Small and medium welding shops move their work about, so fixed extraction seldom reaches the arc. They need a mobile welding fume extractor: a wheeled filter cabinet with a fan and a self-supporting hose arm. One welder pushes it to the job, pulls the hood to about 250 mm from the arc and works on. The hood must stay where it is left. The cleaned air returns to the room.

It works indoors at 5 to 40 °C, among sparks, grit and grinding dust. Sparks must not reach the fine filter. Filters are changed without tools, are of standard trade sizes, and the unit warns when they clog. Opening the electrics must not open the dirty side.

The maker is a medium-sized builder of workshop equipment. It cuts, punches, folds, rolls, welds, machines and paints metal, and has regular suppliers of castings, spinnings, extrusions, mouldings, springs, rubber, plating, electronics and catalogue parts.

| Target | Value |
|---|---|
| Volume | 500 a year |
| Factory cost, aim | 1,500 euros |
| Mass | at most 125 kg |
| Gangway to pass, wheels in any position | 800 mm |
| Cabinet length, cord aside | at most 1,300 mm |
| Cabinet height with handle, without arm | at most 1,050 mm |
| Hood reach from the arm's foot, rim 0.9 to 1.6 m above floor | at least 2.0 m |
| Swing of the arm | at least 270° |
| Airflow, clean filters | at least 900 m³/h |
| Fume retained (ISO 21904, class W3) | at least 99% |
| Force to move the hood | 20 to 70 N |
| Stability at full reach, weight alone | restoring moment 1.5 times tipping moment |
| Push on handle | 400 N |
| Weight hung on hood | 100 N, no damage |
| Supply | 230 V, 50 Hz, 16 A industrial socket |

## Design

**What the numbers ask for**

Air at 1,100 m³/h through a 160 mm hose runs at 0.306 / 0.0201 = 15 m/s, fast enough to carry fume and grit. I aim there, to leave room above 900 m³/h. The hard load cases are the arm stretched to one side, 100 N hung on the hood, and 400 N on the handle.

**Filters in front, fan behind**

The fan could stand on top of the filters. The filter room needs about 620 mm, and scroll, plates and motor 368 mm. On castors and bearers 165 mm high that makes 1,153 mm, over the 1,050 mm limit before any handle, with the motor high up. So the fan goes behind the filters and the cabinet becomes 520 x 1,100 mm, 870 mm high.

A fan ahead of the filters would collect dust on its blades and blow fume out of every leak. Behind them it runs in clean air, leaks go inward, and suction draws the filter door onto its seal.

Air enters through the top and goes down through the filters, through a slotted deck, back under the deck and up into the fan. The passage below the deck is 76.5 mm high, which gives about 8 m/s.

**Keeping sparks off the cassette**

A baffle sloping at 40° under the inlet throws sparks and grit toward a drawer. A steel shelf closes the chamber from wall to door, so all air passes a metal mesh and a 48 mm prefilter. Whether any spark still gets through is to be tested. Below lies an H13 cassette with the standard 490 x 592 mm face. At 1,100 m³/h its face speed is 0.306 / 0.29 = 1.05 m/s. A self-cleaning cartridge would need compressed air and valves. The cost aim rules that out.

**Clamping a filter without tools**

The cassette's 15 mm gasket must be squeezed, yet must not drag when the cassette slides. Two sprung runners lift it 8 mm, which leaves the gasket 3 mm clear of the deck. Two cranked 8 mm rods with levers press it down. The runners' toes stop the squeeze at 5 mm, and the rods pass 5° over centre, so they stay shut.

**Fan**

A 315 mm impeller at 2,850 rpm has a tip speed of π x 0.315 x 47.5 = 47 m/s. It sits directly on a bought 1.1 kW flange motor, so there is no belt. Twelve flat backward-leaning blades locate by tabs in a disc and a shroud and are welded there. The scroll's tabs stand in holes of the deck and of the scroll's lid. They centre the motor over the inlet cone, so the 2.8 mm gap at the eye needs no adjustment.

**An arm that stays put but moves by hand**

Two links of 1,246 and 1,338 mm run inside the hose. The arm weighs about 11 kg with its centre some 1.15 m out, or about 125 Nm. If friction alone held that, lifting would have to beat weight and friction together: 250 Nm over 2.5 m is 100 N, above the 70 N limit.

So springs carry most of it. With the lower link at its low stop, the shoulder pair pulls 2 x 1,060 N at a lever of 49 mm, or 104 Nm. Friction holds the rest: 40 Nm at the shoulder and 30 Nm at the elbow, against an estimated 32 and 23 Nm. Each joint clamps friction discs with disc springs, which keep the bolt load as the discs wear. The nuts are set by measured joint torque, since the friction coefficient varies.

The links are aluminium tubes. With 100 N and about 20 N of hood at the wrist, and the elbow taken as locked, the upper link sees 120 x 1.338 = 161 Nm. Its section modulus of 2,220 mm³ gives 72 MPa, low for 6061-T6. The lower link, without its springs' help, sees 125 + 100 x 2.57 = 382 Nm at the shoulder; its 4,070 mm³ gives 94 MPa, against a yield of about 240 MPa. At shoulder and elbow, steel cheeks carry the pivots and stops.

The foot turns between acetal slip rings under a bolted ring. A 3 mm doubler spreads its moment across the 2 mm top to the screws of the sides.

**Electrics behind their own wall**

The controls sit on a sloping front panel. Behind it, a bay and a front wall keep the filter room shut when the panel's nine screws are out. Cord, motor lead and pressure tube cross the spark chamber in a 40 mm steel tube. A pressure switch gives the filter warning at 800 Pa. A display alone can be missed, so a buzzer next to the control plate sounds too.

**Making 500 a year within the cost**

Press tools would have to pay for themselves on 500 sets, so the cabinet is laser-cut and folded DC01, mostly 1.5 mm, with 2 mm for base, top and filter guides. Holes keep clear of bends, and corners close without tooling. Castor bearers, deck, walls, shelf, guides and scroll are welded to the base and powder-coated as one carcass. The outer panels are screwed on.

Hood flare and inlet cone are spun, so their corners are round. Spigot, collar and scroll are rolled. Runners, baffle and tray are galvanised, as parts slide or grit rubs on them. The two handle elbows are moulded, with draft and cored bosses.

Motor, castors, filters, hose, latches, hinges, switchgear and fasteners are catalogue parts.

**Order of assembly**

1. Weld and coat the carcass; bolt on the castors.
2. Fit runners and clamp rods.
3. Balance the impeller, key it to the motor and lower both into the scroll.
4. Fit the electrics; bed sides and top on sealant; wire the fan room and screw on the back; bolt on the handle.
5. Wire and close the front; hang the door; slide in and clamp the filters.
6. Build the arm, hook on its springs and set the friction. Thread the hose over it, then bolt on the hood and clamp both ends.
7. Test earth, insulation, rotation, airflow and alarm.

**Check against the brief**

- Cost: not costed. Folded sheet, one coated carcass, a direct-driven stock motor and throwaway filters serve it. Quotes must show before release whether 1,500 euros is enough.
- Mass: missed, at an estimated 138 kg. The separate front wall, the full-width shelf, the stiff arm and the castor bearers cost weight. A lighter cabinet tips sooner, so I ask the buyer: will about 140 kg do?
- Gangway: met, about 785 of 800 mm with both front castors and their pedals swung out.
- Length: met, about 1,172 of 1,300 mm from cable gland to a pedal swung forward.
- Height: met, about 954 of 1,050 mm.
- Reach: met, 2.4 m against 2.0 with the rim at 1.6 m and more lower down.
- Swing: met, 315° against 270°.
- Airflow: to be tested. I estimate 1,000 to 1,100 m³/h, good to about 15%. Should clean filters give less than 900, impeller and scroll must grow. At the filter warning it will be down to about 850 m³/h, or 720 at worst.
- Retention: to be tested on the whole unit. The cassette is H13.
- Hand force: missed. At bench height I estimate 49 N outward, 61 N inward, 31 N up and 21 N down. A shoulder set to 35 Nm would give way at 21 - 5 / 2.5 = 19 N down, so it is set to 40 Nm. Stretched, the elbow sinks at (30 - 23) / 1.338 = 5 N; friction enough for 20 N would break 70 N inward, so I ask the buyer: must 20 N hold there? These forces and other positions are to be tested.
- Stability: estimated at 328 / 106 = 3.1 times for weight alone, against 1.5, with the front castors turned inward, from the moments under hood load, to be tested.
- Handle: the tube sees 400 x 354 / 4 = 35 Nm at most, or 39 MPa. The elbows and their inserts are to be tested.
- Hood load: the links are strong enough, and the joints slip so that the hood sinks. With the castors under the cabinet's edges, roughly 246 Nm would restore it, and with the arm out to the side, its own weight and the 100 N together could use that up. So all four castors stand 75 mm further out, on two bearers of 10 mm plate that run across under the base: 127 x 9.81 x (0.206 + 0.075) = 350 Nm. With everything on the castors of one side, a bearer sees (138 x 9.81 + 100) / 2 x 0.067 = 49 Nm, or 58 MPa beside its window. The arm's weight tips with 112 - 11 x 9.81 x 0.075 = 104 Nm. Joints that stuck at full reach, with the 100 N hanging 2.3 m beyond the wheels, would bring 104 + 100 x 2.3 = 334 Nm. Front castors turned inward leave only about 350 - 127 x 9.81 x 0.035 / 2 = 328 Nm against 106 + 100 x 2.3 = 336 Nm, so the cabinet could then still tip. The links must therefore become shorter: 200 mm less in all takes away at least 100 x 0.2 = 20 Nm and leaves 2.2 m of reach with the rim at 1.6 m. This must be tested with the joints at their tightest setting and the front castors turned inward.
- Supply: met, 230 V with a 10 A motor fuse against 16 A; starting is to be tested.
- Heat: not shown. The fan's 1,100 W warm the air by 1,100 / (0.306 x 1.2 x 1,005) = 3 K, so in a room at 40 °C the motor stands in about 43 °C. Its rating there must be settled with the supplier, and the bay's temperature measured.

Other weak spots remain. The shoulder holds the arm with only about 8 Nm in hand, so whether the hood stays everywhere is to be tested. Hauling sideways on a nearly straight arm at head height can lift the far wheels above about 160 N, to be tested; a warning on the hood, not in the model yet, must forbid it. The wrist turns at 50 to 55 N on the rim, so the hood is pushed in by its collar. The arm springs back about 15 mm when released. Whether the buzzer is heard over fan and grinding is to be tested.

The release of the model that follows waits for the shorter links and the warning on the hood, which it lacks, for the quotes and the motor's rating, and for the buyer's two answers. Should either be no, a lighter cabinet or another way to hold the stretched elbow has to be worked out; the model has neither.

design.py (build123d, millimetres) builds the pieces and their assembly, and ends with product, the parts list, where each made piece names the folder of its shop programs. Its other words: bodies: what moves as one, the first standing still; joins: how the copies of a body hold; joints: a tree, each at 0 in the pose drawn; stops: copies that meet at the end of a range; rolls: how it runs on the floor; springs: their two ends; cables: drawn only; order: each copy with the way it comes from, and how far; show: about six seconds of the product at work; along: threaded on before the wire is fixed; slings: cloth or cord fast to two bodies; in_place: wound, tied or threaded where it sits; yearly: how many are made in a year; spec: the ratings, loads, sizes and flows of such a product. Part 1 of 3:

FILE: design.py
"""Mobile welding fume extractor: a filter cabinet on castors, with a fan of 1.1 kW and a hose arm of 3 m."""
from math import asin, atan, cos, degrees, hypot, radians, sin, sqrt

from build123d import *


# Sheet and screws
FOIL, THIN, T, STOUT, PLATE, HEAVY = 0.5, 1, 1.5, 2, 3, 4  # label; tray; panels; base and top; inner and outer plates of the joints
FLANGE, EDGE = 25, 14  # return flanges; from an edge to its screws
CLINCH = {3: (6, 7.5, 3.6), 5: (8, 10.5, 5.2), 6: (8.75, 11, 4)}  # clinch nuts by thread: hole, outside, height
SHANK, RIVET_NUT, NUT_FLANGE, STUD_FLANGE = 1.4, 7, 1, 1  # the clinch nuts' shank; hole and flange of the M5 rivet nuts; flange of the weld studs
PILOT, CLEAR = CLINCH[5][0], 6  # holes for the panels' M5 nuts and screws
M3_HOLE, M6_HOLE, M8_HOLE, M20_HOLE, TAP_HOLE = 3.4, 6.6, 9, 20.5, 9.5  # the last takes a grommet
SILL_ROW, REAR_ROW, ROOF_ROW = range(60, 900, 268), range(210, 850, 211), range(210, 1100, 219)  # screws along the edges
FRONT_ROW, MIDDLE_SCREW_Z, BULKHEAD_SCREW_X, BACK_SCREW_X = [(EDGE, 417), (28, 720), (148, 840)], 522, 200, 82
FACE_SCREW_X, FACE_SCREW_Z = 207, 482

# Cabinet
HALF, DEPTH, FLOOR, TOP, KNEE, SKIRT = 260, 1100, 165, 870, 712, 27
INNER, ROOF, SILL = HALF - T, TOP - STOUT, FLOOR + SKIRT
RISE = ROOF - KNEE  # the control face slopes at 45 degrees
BETWEEN = 2 * (HALF - FLANGE - 2)  # length of what lies between the sides' top flanges
DECK, DECK_W, DECK_LAP = 245, 512, 7  # the deck has 1 of play in the base
WALL_Y, WALL_Z, BULKHEAD_Y, BEAD = 2 * STOUT, 225, 658, 4  # the filter room's end walls and its beads of sealant
BAY_Y, BAY_Z = 235, 675  # back and floor of the electrical bay
CASTOR_X, CASTOR_Y, CASTOR_HOLES, WHEEL, TRAIL, BEARER, BEARER_WINDOW = 290, 56, (60, 80), 125, 35, 10, (400, 50)  # the castors are 155 high
HANDLE_X, HANDLE_Y, HANDLE_Z, HANDLE_D = 209, 190, 64, 30
ELBOW_D, ELBOW_R, ELBOW_WALL, ELBOW_MOUTH, ELBOW_SEAT = 36, 21, 3, 57, 32
HANDLE_L = 2 * (HANDLE_X - ELBOW_SEAT)
LABEL, LABEL_X, LABEL_Z = (94, 62), -208, 675
FOAM, FOAM_R, FOAM_T, FOAM_Y, FOAM_Z = (380, 440), 5, 10, 879, 620
VENT, VENT_PITCH, VENT_COUNT, VENT_RISE = (96, 8), (108, 18), (4, 13), 110  # exhaust slots in the back

# Door and filters
DOOR_W, DOOR_H, DOOR_Z, DOOR_OUT = 650, 426, 443, 20
OPENING, FRAME_BAR, FRAME_R, FRAME_GAP = (598, 398), (3, 15), 6, 1
HINGE_Z, LATCH_Z, LATCH_IN, CAM_Z, CAM_T = 140, 176, 47, DOOR_OUT + 2 * T, 3
SEAL_W, SEAL_T, RIM = 12, 5, 24  # frame and shelf squeeze the door's seals by 30%; the filters' rims
FILTER, PANEL_FILTER, FILTER_X, FILTER_Y = (490, 592), (490, 490), 13, (WALL_Y + BULKHEAD_Y) / 2  # EN 15805 face 490 x 592
CASSETTE, PREFILTER, MESH = 292, 48, 10
GASKET, SQUEEZE, GIVE = 15, 5, 1
GRILLE, GRILLE_PITCH, GRILLE_COUNT = (100, 20), (108, 26), (4, 20)  # ISO 13857: the fan lies over 120 behind slots of 20
ROD, ROD_R, THROW, OVER_CENTRE, ROD_Y = 8, 12, 18, 5, 47
ROD_CRANK, ROD_SLANT, ROD_TAIL, ROD_NOSE, ROD_LEVER, KEEPER_SCREW = 225, 40, 244, 264, 126, -20
RUNNER_L, RUNNER_Y, RUNNER_LIP, LIFT, STUD_X, STUD_Y, STUD_L = 500, 32, 12, 8, 190, 19, 70  # the runners lift the gasket 3 off the deck
RUNNER_SPRING, RUNNER_SPRING_L = (13, 1.4, 12, 78), 45  # outside, wire, coils, free length: each lifts 50 N
GUIDE_X, LEDGE, RAIL_LEG, TRAY, DOOR_STOP, DOOR_STOP_Y = 236, 580, 20, (96, 54), (300, 44), 100
BAFFLE_Z, BAFFLE_W, BAFFLE_L, BAFFLE_SLOPE, BAFFLE_SCREW_X, DOUBLER_W = 826, 300, 245, 40, 120, 270
CASSETTE_Z = DECK + GASKET - SQUEEZE
ROD_Z = CASSETTE_Z + CASSETTE + ROD / 2 + THROW * cos(radians(OVER_CENTRE))
SHELF_W = OPENING[0] - 1  # where it reaches out to the door

# Fan: it turns clockwise from above, which tightens the hub screw
FAN_X, FAN_Y, SCROLL_H, SCROLL_R, SCROLL_STEP, SCROLL_FLAT, SCROLL_TAB, TAB_HOLE = -28, 864, 120, 184, 12, 10, 6, 6.3
FAN_PLATE, FAN_HOLE, FAN_PCD, FAN_D = 4, 322, 342, 370
IMPELLER, EYE, BLADES, BLADE_H, BLADE_L, BLADE_TAB, BLADE_ROOT, BLADE_ENTRY = 315, 177, 12, 50, 88, 40, 94, 28
SHAFT, SHAFT_L, KEY, MOTOR_SPIGOT, MOTOR_PCD = 19, 40, 6, 130, 165  # IEC 80 B5
HUB_D, HUB_SEAT, HUB_L, HUB_STEP, KEYWAY = 48, 42, 41, 20, 12.3
MOTOR_Z = SCROLL_H + 2 * FAN_PLATE
SHROUD_Z = MOTOR_Z - HUB_STEP - PLATE - BLADE_H - STOUT
CONE_LINE, CONE_RADII, INLET, CONE_PCD, RIVET_HOLE = [(80, 0), (84, 0), (86, 60), (128, 60)], [3, 25], 220, 238, 4.1

# Arm
BORE, ARM_Y, SHOULDER_Z, LOWER_L, UPPER_L = 160, 500, 190, 1246, 1338
LEAN, DROOP, TILT = 5.5, 19, 8
RING_D, RING_BORE, RING_T, RING_PCD, SWIVEL_D, SLIP, SLIP_H, SPIGOT_H = 240, 170, 4, 222, 204, 2, 8.8, 84
SLIP_BORE, RING_HOLES = SWIVEL_D + 1.2, list(PolarLocations(RING_PCD / 2, 6))
LUG, LUG_T, TONGUE = (24, 45), 8, 30  # the swivel's stop
LUG_Y = sqrt((BORE / 2 - PLATE) ** 2 - (LUG[0] / 2) ** 2)
LINK, LOWER_W, UPPER_W, LOWER_WALL, UPPER_WALL, TAIL, NOSE, ELBOW_GAP = 40, 30, 20, 3, 2, 35, 16, 62
HEAD, LINING_BORE, LINING, NECK, EAR_W, HOOP, HOOP_R = 40, 60, 2, 44, 24, 5, 71
KNUCKLE, FORK, WRIST_BORE = 60, LINK - 2 * LOWER_WALL, 25  # from the wrist's pivot to the cross pivot
WRIST_LINING, CROSS_LINING = (FORK - UPPER_W) / 2, (FORK - HEAVY) / 2
SHOULDER_PRESSED, ELBOW_PRESSED, PRESSED = 1.58, 1.7, 1.65  # heights of the disc springs: the shoulder holds 40 Nm, the elbow 30, wrist and cross pivot 17
CHEEK_BOLTS, NECK_BOLTS, PIVOT_HOLE, BOLT_HOLE, NECK_HOLE = (85, 155), (92, 192), 10.2, 6.2, 8.2
PIN, GROOVE, CLIP_PLAY, STOP_R, ANCHOR_R, EAR_LEAD, BACKWARD, FORWARD = 10, 8, 0.4, 50, 60, 20, 15, 80
SPRING_X, HOOK_W, ANCHORS_AT = 46, 6.5, (530, 640)
ANCHOR_CLIPS, TAIL_CLIPS = 39, UPPER_W / 2 - 2  # the anchors' clips lie beside the hooks, where the pins hardly bend; the tail's lie between its cheeks
SHOULDER_SPRING, ELBOW_SPRING = (32, 6, 71, 476), (22, 3.5, 125, 475)  # outside, wire, coils, free length
JOINT, ELBOW_JOINT = LOWER_W / 2 + PLATE + LINING + HEAVY, LOWER_W / 2 + HEAVY  # half the width of shoulder and elbow
ROOT_HOLES = [(0, PIVOT_HOLE)] + [(x, BOLT_HOLE) for x in CHEEK_BOLTS]
LOWER_LINK = LOWER_W, LOWER_WALL, LOWER_L - ELBOW_GAP, ROOT_HOLES + [(x, PIVOT_HOLE) for x in ANCHORS_AT] + [(LOWER_L - x, NECK_HOLE) for x in NECK_BOLTS]  # width, wall, length, holes
UPPER_LINK = UPPER_W, UPPER_WALL, UPPER_L + NOSE, ROOT_HOLES + [(UPPER_L, PIVOT_HOLE)]
HOSE_LINE, HOSE_RADII, RIB = [(436, 2392), (-400, 2036)], [150, 140, 1500, 110], 14
HOSE_JOINTS = (0, 52, 150, 258, 350)  # in half ribs: where the hose passes from a bend to a link
CUFF_H, CUFF_LIP, FOOT_CUFF_Z, HOOD_CUFF_Z = 71, 21, 24, -84

# Hood, measured from the cross pivot
NECK_Z, COLLAR_H, DAMPER_Z = -197, 179, -116
HOOD_LINE, HOOD_RADII = [(77, 0), (81, 0), (128, 47), (178.5, 47), (178.5, 51)], [3, 8, 3.5]
STACK = 2.4  # pressed height of the friction springs, which hold the damper with 0.4 Nm and a lifted clamp lever with 0.25 Nm
SPINDLE, SPINDLE_FLAT, SPINDLE_END, SPINDLE_STEP, SPINDLE_THREAD, SPINDLE_PIN = 8, 2.4, -98, BORE / 2 + 1 + STACK, 8, -88
DAMPER_R, DAMPER_SCREWS, OPEN_STOP, SHUT_STOP, STOP_L = 77, (-35, 35), 18, SPINDLE_FLAT + STOUT + 2.5, 16

# Electrics
PANEL_X, ISOLATOR_X, BUZZER_X = 53, -129, -75
RAIL_Z, TAP_X, TAP_Z, TAP_Y = 750, 215, 720, 695
DUCT, DUCT_X, DUCT_Z, DUCT_L = 40, 200, 790, 436

# Control panel, measured from its middle
PANEL_SIZE, PANEL_R, PANEL_GRID, DISPLAY, DISPLAY_Y = (216, 126), 6, list(GridLocations(198, 108, 2, 2)), (71, 20), 20
ROUND_KEYS, SQUARE_KEYS = [(0, -20), (0, -5), (0, -35), (-15, -20), (15, -20)], [(55, 20), (55, -20)]
OVERLAY, OVERLAY_HOLE = 0.25, 6.5  # the foil over keys and display
PANEL_HOLE, PANEL_FOAM, PANEL_GAP, EARTH_POST = (182, 96), 1.5, 1, (86, 0)  # the plate's gasket is squeezed by a third
BOARD_SIZE, BOARD_T, STANDOFF, DISPLAY_POSTS = (160, 88), 1.6, 12, (75, 31)
STANDOFFS = [(x, y) for x in (-73, 73) for y in (-37, 37)] + [(-32, -20), (32, -20)]
TERMINALS = {"supply": (-56, -38), "coil": (-40, -38), "running": (40, -38), "filter": (56, -38), "buzzer": (-72, 0)}

UP, DOWN = (Align.CENTER, Align.CENTER, Align.MIN), (Align.CENTER, Align.CENTER, Align.MAX)
CUT, FLIP = Mode.SUBTRACT, Rot(X=180)


def at(origin, z, x=None):
    return Plane(origin=origin, x_dir=x, z_dir=z).location


def polar(radius, angle):
    return Vector(radius * cos(radians(angle)), radius * sin(radians(angle)))


def pin_angle(radius, width=LINK):
    """The angle between a bar and a pin that touches its edge at this radius."""
    return degrees(asin((width + PIN) / 2 / radius))


def both(place, half):
    """The two faces of a joint, each looking outward."""
    return [place * Pos(Z=half), place * FLIP * Pos(Z=half)]


def hooked(start, end, spring):
    """The places of a pair of springs between two anchors, and their length."""
    pull, hook = end.position - start.position, (GROOVE + spring[1]) / 2
    return [at(start.position + (x, 0, 0), pull, (1, 0, 0)) * Rot(Z=90) * Pos(Z=-hook) for x in (-SPRING_X, SPRING_X)], pull.length + 2 * hook


def scroll_line():
    """The inside of the scroll from its tongue: flats, and arcs that grow."""
    tongue = polar(SCROLL_R, 35) - (SCROLL_STEP / 2, SCROLL_STEP / 2)
    with BuildLine() as line:
        edge = Line(tongue - polar(SCROLL_FLAT, -55), tongue)
        for step, (angle, flat) in enumerate(((125, SCROLL_FLAT), (90, SCROLL_FLAT), (90, 130))):
            arc = JernArc(edge @ 1, edge % 1, SCROLL_R + step * SCROLL_STEP, -angle)
            edge = Line(arc @ 1, arc @ 1 + (arc % 1) * flat)
    return line.edges()


# Places in the cabinet
BASE = Pos(0, DEPTH / 2, FLOOR)
DECK_AT = at((0, DEPTH / 2, DECK), (0, 0, -1), (1, 0, 0))
FRONT = Pos(0, 0, KNEE)
SLOPE = Rot(X=45) * Pos(0, RISE / sqrt(2))
BACK = at((0, DEPTH, (SILL + ROOF) / 2), (0, -1, 0), (1, 0, 0))
VENTS = [Pos(0, VENT_RISE) * spot for spot in GridLocations(*VENT_PITCH, *VENT_COUNT)]
WALL = at((0, WALL_Y - T, (WALL_Z + BAY_Z) / 2), (0, 1, 0), (-1, 0, 0))
BULKHEAD = at((0, BULKHEAD_Y, (DECK + ROOF) / 2), (0, 1, 0), (-1, 0, 0))
SIDE = {hand: at((hand * HALF, 0, FLOOR), (1, 0, 0), (0, 1, 0)) for hand in (1, -1)}
TOP_AT = Pos(0, (RISE + DEPTH) / 2, ROOF)
BAY = Pos(0, BAY_Y, BAY_Z)
DOUBLER = Pos(0, ARM_Y, ROOF) * FLIP
BAFFLE = Pos(0, ARM_Y - DOUBLER_W / 2 + PLATE, BAFFLE_Z) * Rot(Z=180)
DOOR = at((-HALF - DOOR_OUT, FILTER_Y, DOOR_Z), (1, 0, 0), (0, 1, 0))
HINGES = [DOOR * Pos(DOOR_W / 2 + 6, z, -2) for z in (-HINGE_Z, HINGE_Z)]
LATCHES = [DOOR * Pos(LATCH_IN - DOOR_W / 2, z) for z in (-LATCH_Z, LATCH_Z)]
FILTERS = Pos(FILTER_X, FILTER_Y)
ENDS = [Pos(0, FILTER_Y) * Rot(Z=turn) * Pos(0, -FILTER_Y) for turn in (0, 180)]  # both ends of the filter room are alike
GUIDE = at((0, WALL_Y, (DECK + LEDGE - T) / 2), (0, 1, 0), (-1, 0, 0))
RUNNERS = [end * Pos(0, RUNNER_Y, DECK) for end in ENDS]
RUNNER_STUDS = [end * Pos(x, STUD_Y, DECK + STUD_FLANGE) for end in ENDS for x in (-STUD_X, STUD_X)]
SHELF = Pos(0, FILTER_Y, LEDGE)
PREFILTERS = FILTERS * Pos(0, (PANEL_FILTER[1] - FILTER[1]) / 2, LEDGE)
TRAY_AT = PREFILTERS * Pos(0, (PANEL_FILTER[1] + TRAY[0]) / 2 + 4, T)
RAILS = [Pos(0, spot.position.Y, LEDGE) * Rot(Z=turn) * Pos(0, y) for spot, turn, y in (
    (PREFILTERS, 0, -PANEL_FILTER[1] / 2 - 1), (TRAY_AT, 180, TRAY[0] / 2 + 3), (TRAY_AT, 0, TRAY[0] / 2 + 3))]
KEEPERS = [at((x, ROD_Y, ROD_Z), (1, 0, 0), (0, 1, 0)) for x in (GUIDE_X - 2 * STOUT, STOUT - GUIDE_X)]
BEARERS = [Pos(0, y, FLOOR - BEARER) for y in (CASTOR_Y, DEPTH - CASTOR_Y)]
CASTORS = [Pos(x, y, FLOOR - BEARER) for y in (CASTOR_Y, DEPTH - CASTOR_Y) for x in (-CASTOR_X, CASTOR_X)]  # the front two swivel and brake, the rear two are fixed
AXLE, PEDAL = at((0, 0, WHEEL / 2 - FLOOR + BEARER), (1, 0, 0)), Pos(0, 40, -17)
AXLES = [castor * Pos(0, trail) * AXLE for castor, trail in zip(CASTORS, (TRAIL, TRAIL, 0, 0))]
ELBOWS = [Pos(0, HANDLE_Y, TOP) * Rot(Z=turn) * Pos(-HANDLE_X, 0) for turn in (0, 180)]
FAN = Pos(FAN_X, FAN_Y, DECK)
MOTOR = FAN * Pos(Z=MOTOR_Z)
SCROLL_TABS = [at(flat @ 0.5, (0, 0, 1), flat % 0.5) * Pos(0, T / 2) for flat in scroll_line().sort_by(SortBy.LENGTH)[:3]]
CONE_RIVETS = list(PolarLocations(CONE_PCD / 2, 4))
BLADE_SPOTS = [root * Rot(Z=-BLADE_ENTRY) * Pos(STOUT / 2, BLADE_L / 2) for root in PolarLocations(BLADE_ROOT, BLADES)]
BLADES_AT = [FAN * Pos(Z=SHROUD_Z + STOUT + BLADE_H / 2) * spot for spot in BLADE_SPOTS]
BALANCE_CLIPS = [BLADES_AT[i] * Pos(0, -BLADE_L / 2, z) for i, z in ((0, BLADE_H / 2 - 8), (BLADES // 2, 8 - BLADE_H / 2))]  # one in each plane, where balancing asks for it
PANEL, ISOLATOR, BUZZER = FRONT * SLOPE * Pos(PANEL_X, 0, PANEL_GAP), FRONT * SLOPE * Pos(ISOLATOR_X, 0), FRONT * SLOPE * Pos(BUZZER_X, 0)
BOARD = PANEL * Pos(Z=-STANDOFF)
RAIL = at((0, BAY_Y - T, RAIL_Z), (0, -1, 0), (1, 0, 0))
SUPPLY, CONTACTOR, OVERLOAD, FUSE, MAIN_FUSE = [RAIL * Pos(x, 0, 7.5) for x in (-66, -16, 30, 63, 82)]  # relay and fuses lie behind the control plate
SENSOR = RAIL * Pos(-190, 30)
EARTHS = [*[("Electrical bay-1", RAIL * Pos(x, y)) for x, y in ((150, 45), (150, 15), (150, -15), (150, -45), (-150, -45))],
          *[("Front-1", FRONT * SLOPE * Pos(205, y, -T) * FLIP) for y in (-20, 20)],
          ("Right side-1", at((INNER, 130, RAIL_Z), (-1, 0, 0))), ("Left side-1", at((-INNER, 130, RAIL_Z), (1, 0, 0))),
          *[("Bulkhead-1", at((x, BULKHEAD_Y + T, DUCT_Z), (0, 1, 0))) for x in (130, 90)],
          ("Top-1", Pos(130, FAN_Y, ROOF) * FLIP), ("Back-1", at((90, DEPTH - T, DUCT_Z), (0, -1, 0)))]
GLAND = at((DUCT_X, DEPTH, DUCT_Z), (0, 1, 0))
DUCT_ENDS = both(at((DUCT_X, (BAY_Y + BULKHEAD_Y) / 2, DUCT_Z), (0, 1, 0), (1, 0, 0)), DUCT_L / 2)  # in the fan room, in the bay
TAPS = [at((-TAP_X, BAY_Y, TAP_Z), (0, 1, 0)), Pos(TAP_X, TAP_Y, DECK)]  # ahead of the filters, and behind them
PLUG = at((-150, DEPTH + 250, 26), (-1, 0, 0))

# Places in the arm: at a joint, z is the pivot and x runs along the link
SWIVEL = Pos(0, ARM_Y, TOP)
SHOULDER = SWIVEL * at((0, 0, SHOULDER_Z), (1, 0, 0), (0, 1, 0))
ELBOW_BENT, WRIST_BENT = 90 - LEAN + DROOP, 90 - DROOP - TILT
LOWER = SHOULDER * Rot(Z=90 + LEAN)
ELBOW = LOWER * Pos(LOWER_L, 0) * Rot(Z=180)
UPPER = LOWER * Pos(LOWER_L, 0) * Rot(Z=ELBOW_BENT)
WRIST = UPPER * Pos(UPPER_L, 0) * Rot(Z=180)
HOOD = Pos(WRIST.position) * Rot(X=-TILT) * Pos(Z=-KNUCKLE)
CROSS = HOOD * Rot(X=90)
COLLAR = HOOD * Pos(Z=NECK_Z)
DAMPER = CROSS * Pos(0, DAMPER_Z)
SPINDLE_AT = DAMPER * Rot(Y=90)
CUFFS = [SWIVEL * Pos(Z=FOOT_CUFF_Z), HOOD * Pos(Z=HOOD_CUFF_Z)]
POST_ANCHOR, POST_STOP = Pos(polar(ANCHOR_R, 90 - BACKWARD - pin_angle(ANCHOR_R))), Pos(polar(STOP_R, 90 + FORWARD + pin_angle(STOP_R)))
EAR = Pos(polar(STOP_R, 180 + EAR_LEAD))
ANCHORS = [SHOULDER * POST_ANCHOR, *[LOWER * Pos(x, 0) for x in ANCHORS_AT], UPPER * EAR]
PINS = [*zip(ANCHORS, [ANCHOR_CLIPS] * 3 + [TAIL_CLIPS]), (SHOULDER * POST_STOP, JOINT)]
PIVOTS = [both(SHOULDER, JOINT + SHOULDER_PRESSED), both(ELBOW, ELBOW_JOINT + ELBOW_PRESSED), both(WRIST, LINK / 2 + PRESSED), both(CROSS, LINK / 2 + PRESSED)]
SHOULDER_SPRINGS, SHOULDER_SPRING_L = hooked(*ANCHORS[:2], SHOULDER_SPRING)
ELBOW_SPRINGS, ELBOW_SPRING_L = hooked(*ANCHORS[2:], ELBOW_SPRING)

# Screws: each place is the seat of a head
FRONT_SCREWS, MIDDLE_SCREWS, SILL_SCREWS, REAR_SCREWS, DECK_SCREWS = [[at((hand * HALF, y, z), (hand, 0, 0)) for y, z in row for hand in (1, -1)] for row in (
    FRONT_ROW, [(BULKHEAD_Y + EDGE, MIDDLE_SCREW_Z)], [(y, FLOOR + EDGE) for y in SILL_ROW], [(DEPTH - EDGE, z) for z in REAR_ROW[1:]], [(y, REAR_ROW[0]) for y in (EDGE, DEPTH - EDGE)])]
ROOF_SCREWS, BULKHEAD_SCREWS, BACK_SCREWS = [[Pos(hand * x, y, TOP) for x, y in row for hand in (1, -1)] for row in (
    [(HALF - EDGE, y) for y in ROOF_ROW], [(BULKHEAD_SCREW_X, BULKHEAD_Y + EDGE)], [(BACK_SCREW_X, DEPTH - EDGE)])]
SIDE_SCREWS = FRONT_SCREWS + MIDDLE_SCREWS + SILL_SCREWS + REAR_SCREWS
TOP_SCREWS = [Pos(0, ROOF_ROW[0], TOP)] + ROOF_SCREWS + BULKHEAD_SCREWS + BACK_SCREWS
PLATE_SCREWS = [PANEL * hole * Pos(Z=STOUT) for hole in PANEL_GRID]
FACE_SCREWS = [at((x, 0, FACE_SCREW_Z), (0, -1, 0)) for x in (-FACE_SCREW_X, 0, FACE_SCREW_X)]
KEEPER_SCREWS = [end * at((hand * (GUIDE_X - 2 * STOUT), ROD_Y + KEEPER_SCREW, ROD_Z), (-hand, 0, 0)) for end in ENDS for hand in (1, -1)]

BAFFLE_SCREWS = [BAFFLE * at((x, PLATE, 16), (0, 1, 0)) for x in (-BAFFLE_SCREW_X, 0, BAFFLE_SCREW_X)]
LEAF_HOLES, FOOT_HOLES = [[Pos(x, y, z) * FLIP for y in (-15, 15)] for x, z in ((-17, -1), (14, DOOR_OUT - 1))]
LEAF_SCREWS, FOOT_SCREWS = [[hinge * hole for hinge in HINGES for hole in holes] for holes in (LEAF_HOLES, FOOT_HOLES)]
BAY_SCREWS = [RAIL * Pos(x, 0, 1) for x in (-110, 110)] + [SENSOR * Pos(x, 0, 3) for x in (-37, 37)]

NUTS = [(sheet, spot * FLIP * Pos(Z=grip)) for sheet, grip, spots in [
    ("Door-1", 3 + T, LEAF_SCREWS), ("Base-1", T + STOUT, SILL_SCREWS), ("Front wall-1", 2 * T, FRONT_SCREWS[:2]), ("Front-1", 2 * T, FRONT_SCREWS[2:]),
    ("Back-1", 2 * T, REAR_SCREWS), ("Back-1", STOUT + T, BACK_SCREWS), ("Right side-1", STOUT + T, ROOF_SCREWS[::2]), ("Left side-1", STOUT + T, ROOF_SCREWS[1::2]),
    ("Bulkhead-1", 2 * T, MIDDLE_SCREWS), ("Bulkhead-1", STOUT + T, BULKHEAD_SCREWS), ("Bulkhead-1", 3 + 2 * T, FOOT_SCREWS),
    ("Electrical bay-1", STOUT + T, TOP_SCREWS[:1]), ("Electrical bay-1", 1 + T, BAY_SCREWS[:2]), ("Electrical bay-1", 3 + T, BAY_SCREWS[2:]),
    ("Filter guide-1", 2 * STOUT, KEEPER_SCREWS[:2]), ("Filter guide-2", 2 * STOUT, KEEPER_SCREWS[2:]), ("Spark baffle-1", PLATE + T, BAFFLE_SCREWS)] for spot in spots]
RIVET_NUTS = [spot * Pos(Z=-2 * T) for spot in DECK_SCREWS] + [spot * Pos(Z=-T) for spot in FACE_SCREWS]  # their flanges fill the gaps under front and back
CASTOR_GRID = list(GridLocations(*CASTOR_HOLES, 2, 2))
BEARER_HOLES = [Pos(x, 0) * hole for x in (-CASTOR_X, CASTOR_X) for hole in CASTOR_GRID]
CASTOR_BOLTS = [castor * hole * Pos(Z=-3) * FLIP for castor in CASTORS for hole in CASTOR_GRID]
RING_BOLTS = [SWIVEL * hole for hole in RING_HOLES]
FAN_BOLTS, MOTOR_BOLTS = list(PolarLocations(FAN_PCD / 2, 4, 55)), list(PolarLocations(MOTOR_PCD / 2, 4, 45))
DAMPER_STOPS = [DAMPER * Rot(Y=90 - degrees(asin(SHUT_STOP / (BORE / 2 - STOP_L)))) * Pos(0, OPEN_STOP, BORE / 2), DAMPER * Pos(0, SHUT_STOP, BORE / 2)]
BUSHES = [DAMPER * Rot(Y=turn) * Pos(Z=BORE / 2) for turn in (90, -90)]
COLLAR_HOLES = [(DAMPER_STOPS, 5.3), (BUSHES, 10.2)]


# ---- Features

def pierce(place, spots, d):
    """Holes at these spots of the product, in the piece that lies at place."""
    with Locations([place.inverse() * spot for spot in spots]):
        Cylinder(d / 2, 16, mode=CUT)


def flange(corner, inward, up, length, leg, t=T, ears=0, mitre=0):
    """A flange with an inside radius of t. corner: the middle of its outer edge; ears lengthen the leg to close a box corner."""
    with BuildPart() as part:
        with BuildSketch(Plane.YZ):
            with Locations((2 * t, 2 * t)):
                Circle(2 * t)
                Circle(t, mode=CUT)
            Rectangle(2 * t, 2 * t, align=Align.MIN, mode=Mode.INTERSECT)
        extrude(amount=length / 2, both=True)
        with BuildSketch(Plane.XZ), Locations((0, 2 * t)):
            Trapezoid(length + 2 * ears, leg - 2 * t, 90 - mitre, align=(Align.CENTER, Align.MIN))
        extrude(amount=t, dir=(0, 1, 0))
    return at(corner, up, Vector(inward).cross(Vector(up))) * part.part


def pan(width, length, depth, t):
    """A tray with four flanges and closed corners."""
    with BuildPart() as part:
        Box(width - 4 * t, length - 4 * t, t, align=UP)
        for s in (1, -1):
            add(flange((s * width / 2, 0), (-s, 0), (0, 0, 1), length - 4 * t, depth, t, t - 0.2))
            add(flange((0, s * length / 2), (0, -s), (0, 0, 1), width - 4 * t, depth, t, t - 0.2))
    return part.part


def cross_wall(height, top=BETWEEN, leg=FLANGE):
    """A wall across the cabinet, flanged to the sides and the top."""
    with BuildPart() as part:
        with Locations((0, -T)):
            Box(2 * INNER - 4 * T, height - 2 * T, T, align=UP)
        for s in (1, -1):
            add(flange((s * INNER, 0), (-s, 0), (0, 0, 1), height - 2 * BEAD, leg))
        add(flange((0, height / 2), (0, -1), (0, 0, 1), top, FLANGE))
    return part.part


def section(points, radii=2 * T):
    """The section of a sheet that lies to the right of this line."""
    with BuildSketch() as sketch:
        with BuildLine():
            FilletPolyline(*points, radius=radii)
            offset(amount=T, side=Side.RIGHT)
        make_face()
    return sketch.sketch


def ring(outer, inner, height, holes=(), d=0):
    with BuildPart() as part:
        with BuildSketch():
            Circle(outer / 2)
            Circle(inner / 2, mode=CUT)
            if holes:
                with Locations(list(holes)):
                    Circle(d / 2, mode=CUT)
        extrude(amount=height)
    return part.part


# ---- Cabinet

def make_base():
    with BuildPart() as part:
        add(pan(2 * INNER, DEPTH, SKIRT, STOUT))
        pierce(BASE, SIDE_SCREWS, PILOT)
    return part.part


def make_castor_bearer():  # holds two castors out beyond the sides, against tipping; tapped M8, with a window to save weight
    width, length = [pitch + 20 for pitch in CASTOR_HOLES]
    with BuildPart() as part:
        with BuildSketch():
            RectangleRounded(2 * CASTOR_X + width, length, 8)
            RectangleRounded(*BEARER_WINDOW, 10, mode=CUT)
            with Locations(BEARER_HOLES):
                Circle(4, mode=CUT)
        extrude(amount=BEARER)
    return part.part


def make_deck():  # its ends stand on the base's floor; with the base it makes the duct from the filters to the fan
    length = DEPTH - 2 * WALL_Y
    with BuildPart() as part:
        add(pan(DECK_W, length, DECK - SILL + DECK_LAP, T))
        for s in (1, -1):
            add(flange((0, s * length / 2), (0, -s), (0, 0, 1), DECK_W - 4 * T, DECK - FLOOR - STOUT, ears=T - 0.2))
        with BuildSketch(DECK_AT.inverse() * FILTERS * Pos(Z=DECK)), GridLocations(*GRILLE_PITCH, *GRILLE_COUNT):
            SlotOverall(*GRILLE)
        extrude(amount=-T, mode=CUT)
        pierce(DECK_AT, [FAN], INLET)
        pierce(DECK_AT, FAN * CONE_RIVETS, RIVET_HOLE)
        pierce(DECK_AT, FAN * SCROLL_TABS, TAB_HOLE)
        pierce(DECK_AT, DECK_SCREWS, RIVET_NUT)
        pierce(DECK_AT, TAPS, TAP_HOLE)
    return part.part


def make_side(hand):
    height = ROOF - FLOOR
    with BuildPart() as part:
        with BuildSketch():
            Polygon((0, 0), (DEPTH, 0), (DEPTH, height - 2 * T), (RISE - 2 * T, height - 2 * T), (0, KNEE - FLOOR), align=None)
            if hand < 0:
                with Locations((FILTER_Y, DOOR_Z - FLOOR)):
                    RectangleRounded(*OPENING, FRAME_R, mode=CUT)
        extrude(amount=-hand * T)
        add(flange(((RISE + 1 + DEPTH) / 2, height), (0, -1), (0, 0, -hand), DEPTH - RISE - 1, FLANGE))
        pierce(SIDE[hand], SIDE_SCREWS + DECK_SCREWS + FOOT_SCREWS, CLEAR)
        pierce(SIDE[hand], TOP_SCREWS, PILOT)
    return part.part


def make_right_side():
    return make_side(1)


def make_left_side():
    return make_side(-1)


def make_front():  # it is the service cover of the electrics: nine screws free it, and no sealant holds it
    with BuildPart() as part:
        with BuildSketch(Plane.YZ):
            add(section([(0, SILL - KNEE), (0, 0), (RISE, RISE), (RISE + 18, RISE)]))
        extrude(amount=INNER - 2 * T, both=True)
        with Locations((0, T / 2, -2 * T)):
            Box(2 * INNER - 1, T, KNEE - WALL_Z - 2 * T, align=DOWN)  # it lies over the front wall's corners
        for s in (1, -1):
            with Locations(SLOPE * Pos(s * (BETWEEN + 30) / 2, RISE / sqrt(2) - T)):
                Box(30, 30, 40, align=(Align.CENTER, Align.MIN, Align.CENTER), mode=CUT)  # the lip tucks under the top
            add(flange((s * INNER, 0, (SILL + WALL_Z) / 2 - KNEE), (-s, 0), (0, 1), WALL_Z - SILL - 6, FLANGE))
            add(SLOPE * flange((s * INNER, 0), (-s, 0), (0, 0, -1), RISE * sqrt(2) - 8, FLANGE, mitre=22.5))
        with BuildSketch(SLOPE), Locations((PANEL_X, 0)):
            RectangleRounded(*PANEL_HOLE, PANEL_R)
        with BuildSketch(SLOPE), Locations((ISOLATOR_X, 0)):
            Circle(11.25)  # IEC 60947-5-1 hole of 22.5 with its keyway
            Rectangle(3.4, 13, align=(Align.CENTER, Align.MIN))
        extrude(amount=-T, mode=CUT)
        pierce(FRONT, PLATE_SCREWS, CLINCH[3][0])
        pierce(FRONT, FRONT_SCREWS[2:], PILOT)
        pierce(FRONT, FACE_SCREWS + DECK_SCREWS, CLEAR)
        pierce(FRONT, [BUZZER], 22.5)
    return part.part


def make_front_wall():  # keeps the filter room shut when the front is off; the latches catch behind its flange
    with BuildPart() as part:
        add(cross_wall(BAY_Z - WALL_Z, 2 * INNER - 4 * T, FILTER_Y - OPENING[0] / 2 - WALL_Y + T))
        pierce(WALL, FRONT_SCREWS[:2], PILOT)
        pierce(WALL, FACE_SCREWS, RIVET_NUT)
    return part.part


def make_back():
    with BuildPart() as part:
        add(cross_wall(ROOF - SILL))
        with BuildSketch(), Locations(VENTS):
            SlotOverall(*VENT)
        extrude(amount=T, mode=CUT)
        pierce(BACK, REAR_SCREWS + BACK_SCREWS, PILOT)
        pierce(BACK, DECK_SCREWS, CLEAR)
        pierce(BACK, [GLAND], M20_HOLE)
    return part.part


def make_bulkhead():
    with BuildPart() as part:
        add(cross_wall(ROOF - DECK))
        pierce(BULKHEAD, SIDE_SCREWS + TOP_SCREWS + FOOT_SCREWS, PILOT)
        pierce(BULKHEAD, DUCT_ENDS, DUCT + 0.3)
    return part.part


def make_top():
    with BuildPart() as part:
        with BuildSketch():
            RectangleRounded(2 * HALF, DEPTH - RISE, 2)
        extrude(amount=STOUT)
        pierce(TOP_AT, TOP_SCREWS, CLEAR)
        pierce(TOP_AT, ELBOWS, M8_HOLE)
        pierce(TOP_AT, RING_BOLTS, M6_HOLE)
        pierce(TOP_AT, [SWIVEL], BORE)
    return part.part


def make_doubler():  # spreads the arm's moment across the top, out to the screws of the sides; its tongue stops the swivel
    with BuildPart() as part:
        with BuildSketch():
            Rectangle(BETWEEN, DOUBLER_W - 4 * PLATE)
            Circle(BORE / 2, mode=CUT)
            with Locations((0, -BORE / 2)):
                RectangleRounded(TONGUE, 32, 2)
        extrude(amount=PLATE)
        for s in (1, -1):
            add(flange((0, s * DOUBLER_W / 2), (0, -s), (0, 0, 1), BETWEEN, 40, PLATE))
        pierce(DOUBLER, RING_BOLTS, M6_HOLE)
        pierce(DOUBLER, BAFFLE_SCREWS, CLEAR)
    return part.part


def make_electrical_bay():  # keeps the fume off the electrics; its floor is welded on the front wall
    depth, height = BAY_Y - WALL_Y, ROOF - BAY_Z
    with BuildPart() as part:
        with BuildSketch(Plane.YZ):
            add(section([(0, height - 2 * T), (0, 0), (-depth, 0)]))
        extrude(amount=INNER - 2 * T, both=True)
        add(flange((0, 0, height), (0, 0, -1), (0, -1), BETWEEN, 58))
        for s in (1, -1):
            add(flange((s * INNER, 0, height / 2), (-s, 0), (0, -1), height - 10, 15, mitre=45))
            add(flange((s * INNER, -depth / 2), (-s, 0), (0, 0, 1), depth - 10, 15, mitre=45))
        pierce(BAY, TOP_SCREWS[:1] + BAY_SCREWS, PILOT)
        pierce(BAY, ELBOWS, M8_HOLE)
        pierce(BAY, DUCT_ENDS, DUCT + 0.3)
        pierce(BAY, TAPS, TAP_HOLE)
    return part.part


def make_cable_duct():  # takes cord, motor lead and pressure tube past the sparks, and clean air to the bay
    return ring(DUCT, DUCT - 2 * T, DUCT_L)


def make_rating_plate():
    with BuildPart() as part:
        with BuildSketch():
            RectangleRounded(*LABEL, 2)
        extrude(amount=FOIL)
    return part.part


def make_acoustic_pad():
    with BuildPart() as part:
        with BuildSketch():
            RectangleRounded(*FOAM, FOAM_R)
        extrude(amount=FOAM_T)
    return part.part


def elbow_body(d):
    with BuildPart() as part:
        with BuildLine(Plane.XZ):
            FilletPolyline((0, 0), (0, HANDLE_Z), (ELBOW_MOUTH, HANDLE_Z), radius=ELBOW_R)
        with BuildSketch():
            Circle(d / 2)
        sweep()
        Cone(d / 2 + 2, d / 2, HANDLE_Z - ELBOW_R - 2, align=UP)
    return part.part


def elbow_hollow():
    r = ELBOW_D / 2 - ELBOW_WALL
    with BuildPart() as part:
        with BuildSketch(Plane.XZ):
            Polygon((0, 0), (r + 1.9, 0), (r - 0.1, HANDLE_Z - ELBOW_R - 2), (r - 0.9, 80), (0, 80), align=None)
        revolve()
    return part.part


def elbow_foot_core():  # the room in and round the ribbed boss
    with BuildPart() as part:
        add(elbow_hollow())
        Cone(7, 7.7, 80, align=UP, mode=CUT)
        with BuildSketch(Plane.YZ):
            Trapezoid(3, 80, 90.6, align=(Align.CENTER, Align.MIN))
        extrude(amount=ELBOW_D, both=True, mode=CUT)
        with BuildSketch(Plane.YZ):
            Polygon((0, 0), (4.5, 0), (4.46, 12), (3.8, 80), (0, 80), align=None)
        revolve()
        add(elbow_body(ELBOW_D - 2 * ELBOW_WALL), mode=Mode.INTERSECT)
    return part.part


def elbow_socket_core():
    with BuildPart() as part:
        with BuildSketch(Plane.XZ), Locations((0, HANDLE_Z)):
            Polygon((9, 0), (ELBOW_MOUTH, 0), (ELBOW_MOUTH, HANDLE_D / 2 + 0.3), (ELBOW_SEAT, HANDLE_D / 2 + 0.05), (ELBOW_SEAT, 14.4), (9, 14.1), align=None)
        revolve(axis=Axis((0, 0, HANDLE_Z), (1, 0, 0)))
        add(elbow_hollow(), mode=CUT)
    return part.part


def elbow_outside():
    with BuildPart() as part:
        add(elbow_body(ELBOW_D))
        with BuildSketch(Plane.YZ.offset(ELBOW_MOUTH)), Locations((0, HANDLE_Z)):
            Circle(ELBOW_D / 2 + 1.5)
        extrude(amount=-6)
    return part.part


def make_handle_elbow():
    with BuildPart() as part:
        add(elbow_outside())
        add(elbow_foot_core(), mode=CUT)
        add(elbow_socket_core(), mode=CUT)
    return part.part


def make_handle_tube():
    return ring(HANDLE_D, HANDLE_D - 2 * T, HANDLE_L)


# ---- Door and filter room

def make_door():
    with BuildPart() as part:
        add(pan(DOOR_W, DOOR_H, DOOR_OUT - 3, T))  # its rim clears the side's screws
        with BuildSketch(*[DOOR.inverse() * latch for latch in LATCHES]):
            Circle(11.3)  # the quarter-turn latch's cut-out of 22.5 with four flats
            Rectangle(20.4, 20.4, mode=Mode.INTERSECT)
        extrude(amount=T, mode=CUT)
        pierce(DOOR, LEAF_SCREWS, PILOT)
    return part.part


def make_door_frame():  # a flat bar on edge, which bites into the seal; its butt is welded shut and dressed
    bar, height = FRAME_BAR
    with BuildPart() as part:
        with BuildSketch():
            RectangleRounded(OPENING[0] + 2 * bar, OPENING[1] + 2 * bar, FRAME_R + bar)
            RectangleRounded(*OPENING, FRAME_R, mode=CUT)
            with Locations((0, -OPENING[1] / 2)):
                Rectangle(FRAME_GAP, 4 * bar, mode=CUT)
        extrude(amount=height)
    return part.part


def make_filter_stop():  # the shut door keeps prefilter, mesh and tray home
    length, height = DOOR_STOP
    with BuildPart() as part:
        Box(length - 4 * T, height, T, align=UP)
        for s in (1, -1):
            add(flange((s * length / 2, 0), (-s, 0), (0, 0, 1), height, HALF + DOOR_OUT - T + FILTER_X - FILTER[0] / 2 - 2))
    return part.part


def make_filter_guide():  # stands on the deck and bears the clamp rod, so that it alone sets the gasket's squeeze; it backs the runner and carries the shelf
    height = LEDGE - T - DECK
    with BuildPart() as part:
        with BuildSketch():
            Rectangle(2 * GUIDE_X - 4 * STOUT, height)
            RectangleRounded(2 * GUIDE_X - 36, height - 60, 10, mode=CUT)
        extrude(amount=STOUT)
        for s in (1, -1):
            add(flange((s * GUIDE_X, 0), (-s, 0), (0, 0, 1), height, RUNNER_Y - 0.5 - WALL_Y, STOUT))
        for x in (GUIDE_X - STOUT, -GUIDE_X):
            with BuildSketch(GUIDE.inverse() * at((x, ROD_Y, ROD_Z), (1, 0, 0), (0, 1, 0))):
                with Locations((10, LEDGE - T - ROD_Z)):
                    RectangleRounded(40, 19, 3, align=Align.MAX)
                SlotCenterPoint((10, 0), (0, 0), ROD + 0.3, mode=CUT)
            extrude(amount=STOUT)
        pierce(GUIDE, KEEPER_SCREWS, PILOT)
    return part.part


def make_runner():  # the cassette slides on its lip; clamped, its toe stands on the deck
    top, lip = STUD_FLANGE + RUNNER_SPRING_L + T, CASSETTE_Z - DECK
    with BuildPart() as part:
        with BuildSketch(Plane.YZ):
            add(section([(WALL_Y + 4 - RUNNER_Y, top), (T, top), (T, lip), (RUNNER_LIP, lip), (RUNNER_LIP, 0)], [2 * T, T, 2 * T]))
        extrude(amount=RUNNER_L / 2, both=True)
        with Locations((0, 0, top - 2 * T)), GridLocations(2 * (GUIDE_X - STOUT - 0.5 + 20), 0, 2, 1):
            Box(40, 60, 10, align=UP, mode=CUT)  # its top flange runs in the guide
        with Locations([(x, STUD_Y - RUNNER_Y) for x in (-STUD_X, STUD_X)]):
            Hole(M8_HOLE / 2)
    return part.part


def make_runner_spring():
    outside, wire, *_ = RUNNER_SPRING
    return ring(outside, outside - 2 * wire, RUNNER_SPRING_L)

def make_shelf():  # shuts off the spark chamber from wall to door, so that all air passes the mesh
    with BuildPart() as part:
        with BuildSketch():
            Rectangle(2 * INNER - 4 * T, BULKHEAD_Y - WALL_Y)
            Rectangle(HALF + FRAME_BAR[1], SHELF_W, align=(Align.MAX, Align.CENTER))
            with Locations(SHELF.inverse() * PREFILTERS):
                RectangleRounded(*[size - 2 * RIM for size in PANEL_FILTER], 10, mode=CUT)
        extrude(amount=-T)
        add(flange((INNER, 0), (-1, 0), (0, 0, -1), SHELF_W, 15))
    return part.part


def make_keeper():  # closes the slot of the rod's bearing
    with BuildPart() as part:
        with BuildSketch():
            with Locations((KEEPER_SCREW / 2, 0)):
                RectangleRounded(20 - KEEPER_SCREW, 16, 3)
            SlotCenterPoint((0, 10), (0, 0), ROD + 0.3, mode=CUT)
            with Locations((KEEPER_SCREW, 0)):
                Circle(CLEAR / 2, mode=CUT)
        extrude(amount=STOUT)
    return part.part

def rod_line():
    crank = ROD_CRANK - THROW * cos(radians(ROD_SLANT)) / sin(radians(ROD_SLANT))
    return [(ROD_TAIL, 0), (ROD_CRANK, 0), (crank, -THROW), (-crank, -THROW), (-ROD_CRANK, 0), (-ROD_NOSE, 0), (-ROD_NOSE, -ROD_LEVER)]


def make_clamp_rod():
    with BuildPart() as part:
        with BuildLine():
            FilletPolyline(*rod_line(), radius=ROD_R)
        with BuildSketch(Plane.YZ.offset(ROD_TAIL)):
            Circle(ROD / 2)
        sweep()
    return part.part


def make_filter_rail():  # three guide the prefilter and the tray, and stiffen the shelf
    length = 2 * (GUIDE_X - 2 * STOUT)
    with BuildPart() as part:
        with Locations((0, -T - RAIL_LEG / 2)):
            Box(length, RAIL_LEG - 2 * T, T, align=UP)
        add(flange((0, 0), (0, -1), (0, 0, 1), length, RAIL_LEG))
    return part.part


def make_spark_baffle():  # throws sparks and grit back into the tray
    with BuildPart() as part:
        with BuildSketch(Plane.YZ):
            add(section([(0, 30), (0, 0), polar(-BAFFLE_L, BAFFLE_SLOPE)]))
        extrude(amount=BAFFLE_W / 2 - 2 * T, both=True)
        for s in (1, -1):
            add(Rot(X=BAFFLE_SLOPE) * flange((s * BAFFLE_W / 2, -BAFFLE_L / 2 - 5), (-s, 0), (0, 0, 1), BAFFLE_L - 10, 20))
        pierce(BAFFLE, BAFFLE_SCREWS, PILOT)
    return part.part


def make_dust_tray():  # a drawer behind the mesh, with a finger slot
    with BuildPart() as part:
        add(pan(FILTER[0], *TRAY, THIN))
        with BuildSketch(Plane.YZ.offset(-FILTER[0] / 2)), Locations((0, TRAY[1] - 16)):
            SlotOverall(60, 18)
        extrude(amount=THIN, mode=CUT)
    return part.part


# ---- Fan

def spun(line, radii):
    with BuildPart() as part:
        with BuildSketch(Plane.XZ):
            add(section(line, radii))
        revolve()
    return part.part


def make_inlet_cone():  # rivets centre it on the deck
    with BuildPart() as part:
        add(spun(CONE_LINE, CONE_RADII))
        with Locations(CONE_RIVETS):
            Hole(RIVET_HOLE / 2)
    return part.part


def make_scroll():  # its tabs stand in holes of deck and lid, and so centre the motor over the cone
    with BuildPart() as part:
        with BuildSketch():
            with BuildLine():
                add(scroll_line())
                offset(amount=T, side=Side.LEFT)
            make_face()
        extrude(amount=SCROLL_H, dir=(0, 0, 1))
        with Locations(Pos(Z=-T) * SCROLL_TABS):
            Box(SCROLL_TAB, T, T + SCROLL_H + PLATE, align=UP)
    return part.part


def make_scroll_lid():
    with BuildPart() as part:
        with BuildSketch():
            with Locations((-16, 16)):
                RectangleRounded(410, 430, 180)
                RectangleRounded(160, 215, 5, align=Align.MIN)
            Circle(FAN_HOLE / 2, mode=CUT)
            with Locations(FAN_BOLTS):
                Circle(CLINCH[6][0] / 2, mode=CUT)
            with Locations(SCROLL_TABS):
                Circle(TAB_HOLE / 2, mode=CUT)
        extrude(amount=FAN_PLATE)
    return part.part


def make_motor_plate():
    with BuildPart() as part:
        add(ring(FAN_D, MOTOR_SPIGOT + 0.4, FAN_PLATE, FAN_BOLTS, M6_HOLE))
        with Locations(MOTOR_BOLTS):
            Hole(5.5)
    return part.part


def make_hub():
    with BuildPart() as part:
        Cylinder(HUB_SEAT / 2, HUB_L, align=UP)
        Cylinder(HUB_D / 2, HUB_STEP, align=UP)
        chamfer(part.edges().filter_by(GeomType.CIRCLE).sort_by(Axis.Z)[::3], 1)
        Hole(SHAFT / 2)
        Box(KEYWAY, KEY, HUB_L, align=(Align.MIN, Align.CENTER, Align.MIN), mode=CUT)  # DIN 6885 key 6 x 6
    return part.part


def slotted(bore, t):
    """A plate of the impeller, with slots for the blades' tabs."""
    with BuildPart() as part:
        add(ring(IMPELLER, bore, t))
        with Locations(BLADE_SPOTS):
            Box(STOUT + 0.2, BLADE_TAB + 0.4, t, align=UP, mode=CUT)
    return part.part


def make_impeller_disc():
    return slotted(HUB_SEAT + 0.2, PLATE)


def make_impeller_shroud():
    return slotted(EYE, STOUT)


def make_blade():  # it leans backward
    with BuildPart() as part:
        Box(STOUT, BLADE_L, BLADE_H)
        Box(STOUT, BLADE_TAB, BLADE_H + 2 * STOUT)
    return part.part


# ---- Swivel and skeleton

def make_slip_ring():
    with BuildPart() as part:
        add(ring(RING_D, BORE, SLIP_H, RING_HOLES, M6_HOLE))
        with Locations((0, 0, SLIP)):
            Cylinder(SLIP_BORE / 2, SLIP_H, align=UP, mode=CUT)
    return part.part


def make_slip_washer():
    return ring(SWIVEL_D, RING_BORE, SLIP)


def make_retaining_ring():
    return ring(RING_D, RING_BORE, RING_T, RING_HOLES, M6_HOLE)


def make_swivel_flange():
    return ring(SWIVEL_D, BORE - 2 * PLATE, RING_T)


def make_spigot():
    return ring(BORE, BORE - 2 * PLATE, SPIGOT_H)


def make_swivel_lug():  # hangs out of the spigot and meets the doubler's tongue
    with BuildPart() as part:
        Box(*LUG, LUG_T, align=UP)
    return part.part


def make_post():  # two stand across the spigot
    half, foot = sqrt((BORE / 2 - PLATE) ** 2 - JOINT ** 2), 15 - SHOULDER_Z
    with BuildPart() as part:
        with BuildSketch():
            Polygon((-half, foot), (half, foot), (half, foot + 70), (HOOP_R, 0), (-HOOP_R, 0), (-half, foot + 70), align=None)
            Circle(HOOP_R)
            with Locations(Pos(), POST_ANCHOR, POST_STOP):
                Circle(PIVOT_HOLE / 2, mode=CUT)
            with Locations((0, foot + 70)):
                Circle(42, mode=CUT)
        extrude(amount=HEAVY)
    return part.part


def make_hose_hoop():  # a pair about each pivot centres the hose, and keeps it off pins, hooks and plate edges
    with BuildPart() as part:
        Torus(HOOP_R, HOOP / 2)
    return part.part


def link(width, wall, length, holes):
    with BuildPart() as part:
        with BuildSketch(Plane.YZ.offset(-TAIL)):
            Rectangle(LINK, width)
            Rectangle(LINK - 2 * wall, width - 2 * wall, mode=CUT)
        extrude(amount=TAIL + length)
        for x, d in holes:
            with Locations((x, 0)):
                Hole(d / 2)
    return part.part


def make_lower_link():
    return link(*LOWER_LINK)


def make_upper_link():
    return link(*UPPER_LINK)


def cheek(t, width, bolts, hole, ear=None, pins=()):
    with BuildPart() as part:
        with BuildSketch() as sketch:
            Circle(HEAD)
            SlotCenterPoint((bolts[1] / 2, 0), (0, 0), width)
            if ear:
                SlotCenterPoint(ear.position / 2, (0, 0), EAR_W)
            fillet([v for v in sketch.vertices() if abs(hypot(v.X, v.Y) - HEAD) < 0.01], 5)
            with Locations(Pos(), *pins):
                Circle(PIVOT_HOLE / 2, mode=CUT)
            with Locations([(x, 0) for x in bolts]):
                Circle(hole / 2, mode=CUT)
        extrude(amount=t)
    return part.part


def make_inner_cheek():
    return cheek(PLATE, LINK, CHEEK_BOLTS, BOLT_HOLE)


def make_tail_cheek():  # the anchor in its ear is pulled by the elbow's springs
    return cheek(PLATE, LINK, CHEEK_BOLTS, BOLT_HOLE, EAR, [EAR])


def make_elbow_cheek():  # its neck and its ear stop the tail anchor, and carry a hoop
    return cheek(HEAVY, NECK, NECK_BOLTS, NECK_HOLE, Pos(EAR_W / 2 - HOOP_R, 0))


def make_friction_ring():
    return ring(2 * HEAD, LINING_BORE, LINING)


def make_wrist_friction_disc():
    return ring(LINK, WRIST_BORE, WRIST_LINING)


def make_cross_friction_disc():
    return ring(LINK, WRIST_BORE, CROSS_LINING)


def pin_sizes(half, hooks):
    """Half a pin's length, and its grooves as (from the middle, width): for DIN 6799 clips 8, and for the springs' hooks."""
    grooves = [(half + CLIP_PLAY, 1.05)] + [(SPRING_X - HOOK_W / 2, HOOK_W)] * hooks
    return round(sum(grooves[-1]) + 3), grooves


def grooved_pin(half, hooks=False):
    end, grooves = pin_sizes(half, hooks)
    with BuildPart() as part:
        Cylinder(PIN / 2, 2 * end)
        chamfer(part.edges().filter_by(GeomType.CIRCLE), 0.5)
        for start, width in grooves:
            with Locations((0, 0, start), (0, 0, -start - width)):
                add(ring(PIN + 2, GROOVE, width), mode=CUT)
    return part.part


def make_link_anchor():  # the post's anchor is the same pin
    return grooved_pin(ANCHOR_CLIPS, hooks=True)


def make_tail_anchor():
    return grooved_pin(TAIL_CLIPS, hooks=True)


def make_shoulder_stop():
    return grooved_pin(JOINT)


def coil(d, wire, length):
    r = (d - wire) / 2
    with BuildPart() as part:
        with Locations((0, 0, r + 5)):
            add(ring(d, d - 2 * wire, length - 2 * r - 10))
        with Locations((0, 0, r), (0, 0, length - r)):
            Torus(r, wire / 2, rotation=(90, 0, 0))
        Cylinder(d, length, align=UP, mode=Mode.INTERSECT)  # the loops end at the middle of their wire
    return part.part


def make_shoulder_spring():
    return coil(*SHOULDER_SPRING[:2], SHOULDER_SPRING_L)


def make_elbow_spring():
    return coil(*ELBOW_SPRING[:2], ELBOW_SPRING_L)


def make_knuckle():  # a fork for the upper link and, across it, one for the yoke; the ends of the cut walls stop them
    with BuildPart() as part:
        with BuildSketch(Plane.XY.offset(-LINK / 2)):
            Rectangle(LINK, LINK)
            Rectangle(FORK, FORK, mode=CUT)
        extrude(amount=KNUCKLE + LINK)
        with Locations(Rot(X=90), Pos(Z=KNUCKLE) * Rot(Y=90)):
            Box(LINK, LINK, FORK, mode=CUT)
            Hole(PIVOT_HOLE / 2)
    return part.part


def make_yoke():  # arches over the open damper; the flanks of its peak meet the knuckle flat at 45 degrees
    half, foot, top, peak = sqrt((BORE / 2 - T) ** 2 - (HEAVY / 2) ** 2), DAMPER_Z + 41, NECK_Z + COLLAR_H - 4, LINK / sqrt(2)
    with BuildPart() as part:
        with BuildSketch() as sketch:
            Polygon((0, foot), (half, foot), (half, top), (peak + 2, -2), (0, peak), align=None)
            mirror(about=Plane.YZ)
            fillet(sketch.vertices().sort_by(Axis.Y)[-1], LINK / 2)
            Circle(PIVOT_HOLE / 2, mode=CUT)
            with Locations((0, DAMPER_Z)):
                Circle(DAMPER_R + 2, mode=CUT)
        extrude(amount=HEAVY / 2, both=True)
    return part.part


# ---- Hood

def make_hood_flare():
    return spun(HOOD_LINE, HOOD_RADII)


def make_hood_collar():
    with BuildPart() as part:
        add(ring(BORE, BORE - 2 * T, COLLAR_H))
        for spots, d in COLLAR_HOLES:
            pierce(COLLAR, spots, d)
    return part.part


def make_damper_disc():  # its notches clear the nuts of the two stop screws
    with BuildPart() as part:
        with BuildSketch():
            Circle(DAMPER_R)
            Rectangle(2 * DAMPER_R - 3, 2 * DAMPER_R, mode=Mode.INTERSECT)
            with Locations((DAMPER_R, OPEN_STOP), (0, -DAMPER_R)):
                RectangleRounded(14, 14, 2, mode=CUT)
            with Locations([(x, 0) for x in DAMPER_SCREWS]):
                Circle(M3_HOLE / 2, mode=CUT)
        extrude(amount=STOUT)
    return part.part


def make_damper_spindle():
    with BuildPart() as part:
        with BuildSketch(Plane.YZ.offset(SPINDLE_END)):
            Circle(SPINDLE / 2)
        extrude(amount=SPINDLE_STEP - SPINDLE_END)
        with BuildSketch(Plane.YZ.offset(SPINDLE_STEP)):
            Circle(3)  # M6
        extrude(amount=SPINDLE_THREAD)
        with Locations((0, 0, SPINDLE_FLAT)):
            Box(2 * DAMPER_R - 2, SPINDLE, SPINDLE, align=UP, mode=CUT)
        with Locations([(x, 0) for x in (*DAMPER_SCREWS, SPINDLE_PIN)]):
            Hole(1.5)  # M3 for the disc, plain for the knob's pin
    return part.part


# ---- Control panel

def make_control_plate():
    with BuildPart() as part:
        with BuildSketch():
            RectangleRounded(*PANEL_SIZE, PANEL_R)
            with Locations(PANEL_GRID):
                Circle(M3_HOLE / 2, mode=CUT)
            with Locations((0, DISPLAY_Y)):
                RectangleRounded(*DISPLAY, 1, mode=CUT)
            with Locations(ROUND_KEYS):
                Circle(5.5, mode=CUT)
            with Locations(SQUARE_KEYS):
                RectangleRounded(14, 14, 2, mode=CUT)
        extrude(amount=STOUT)
    return part.part
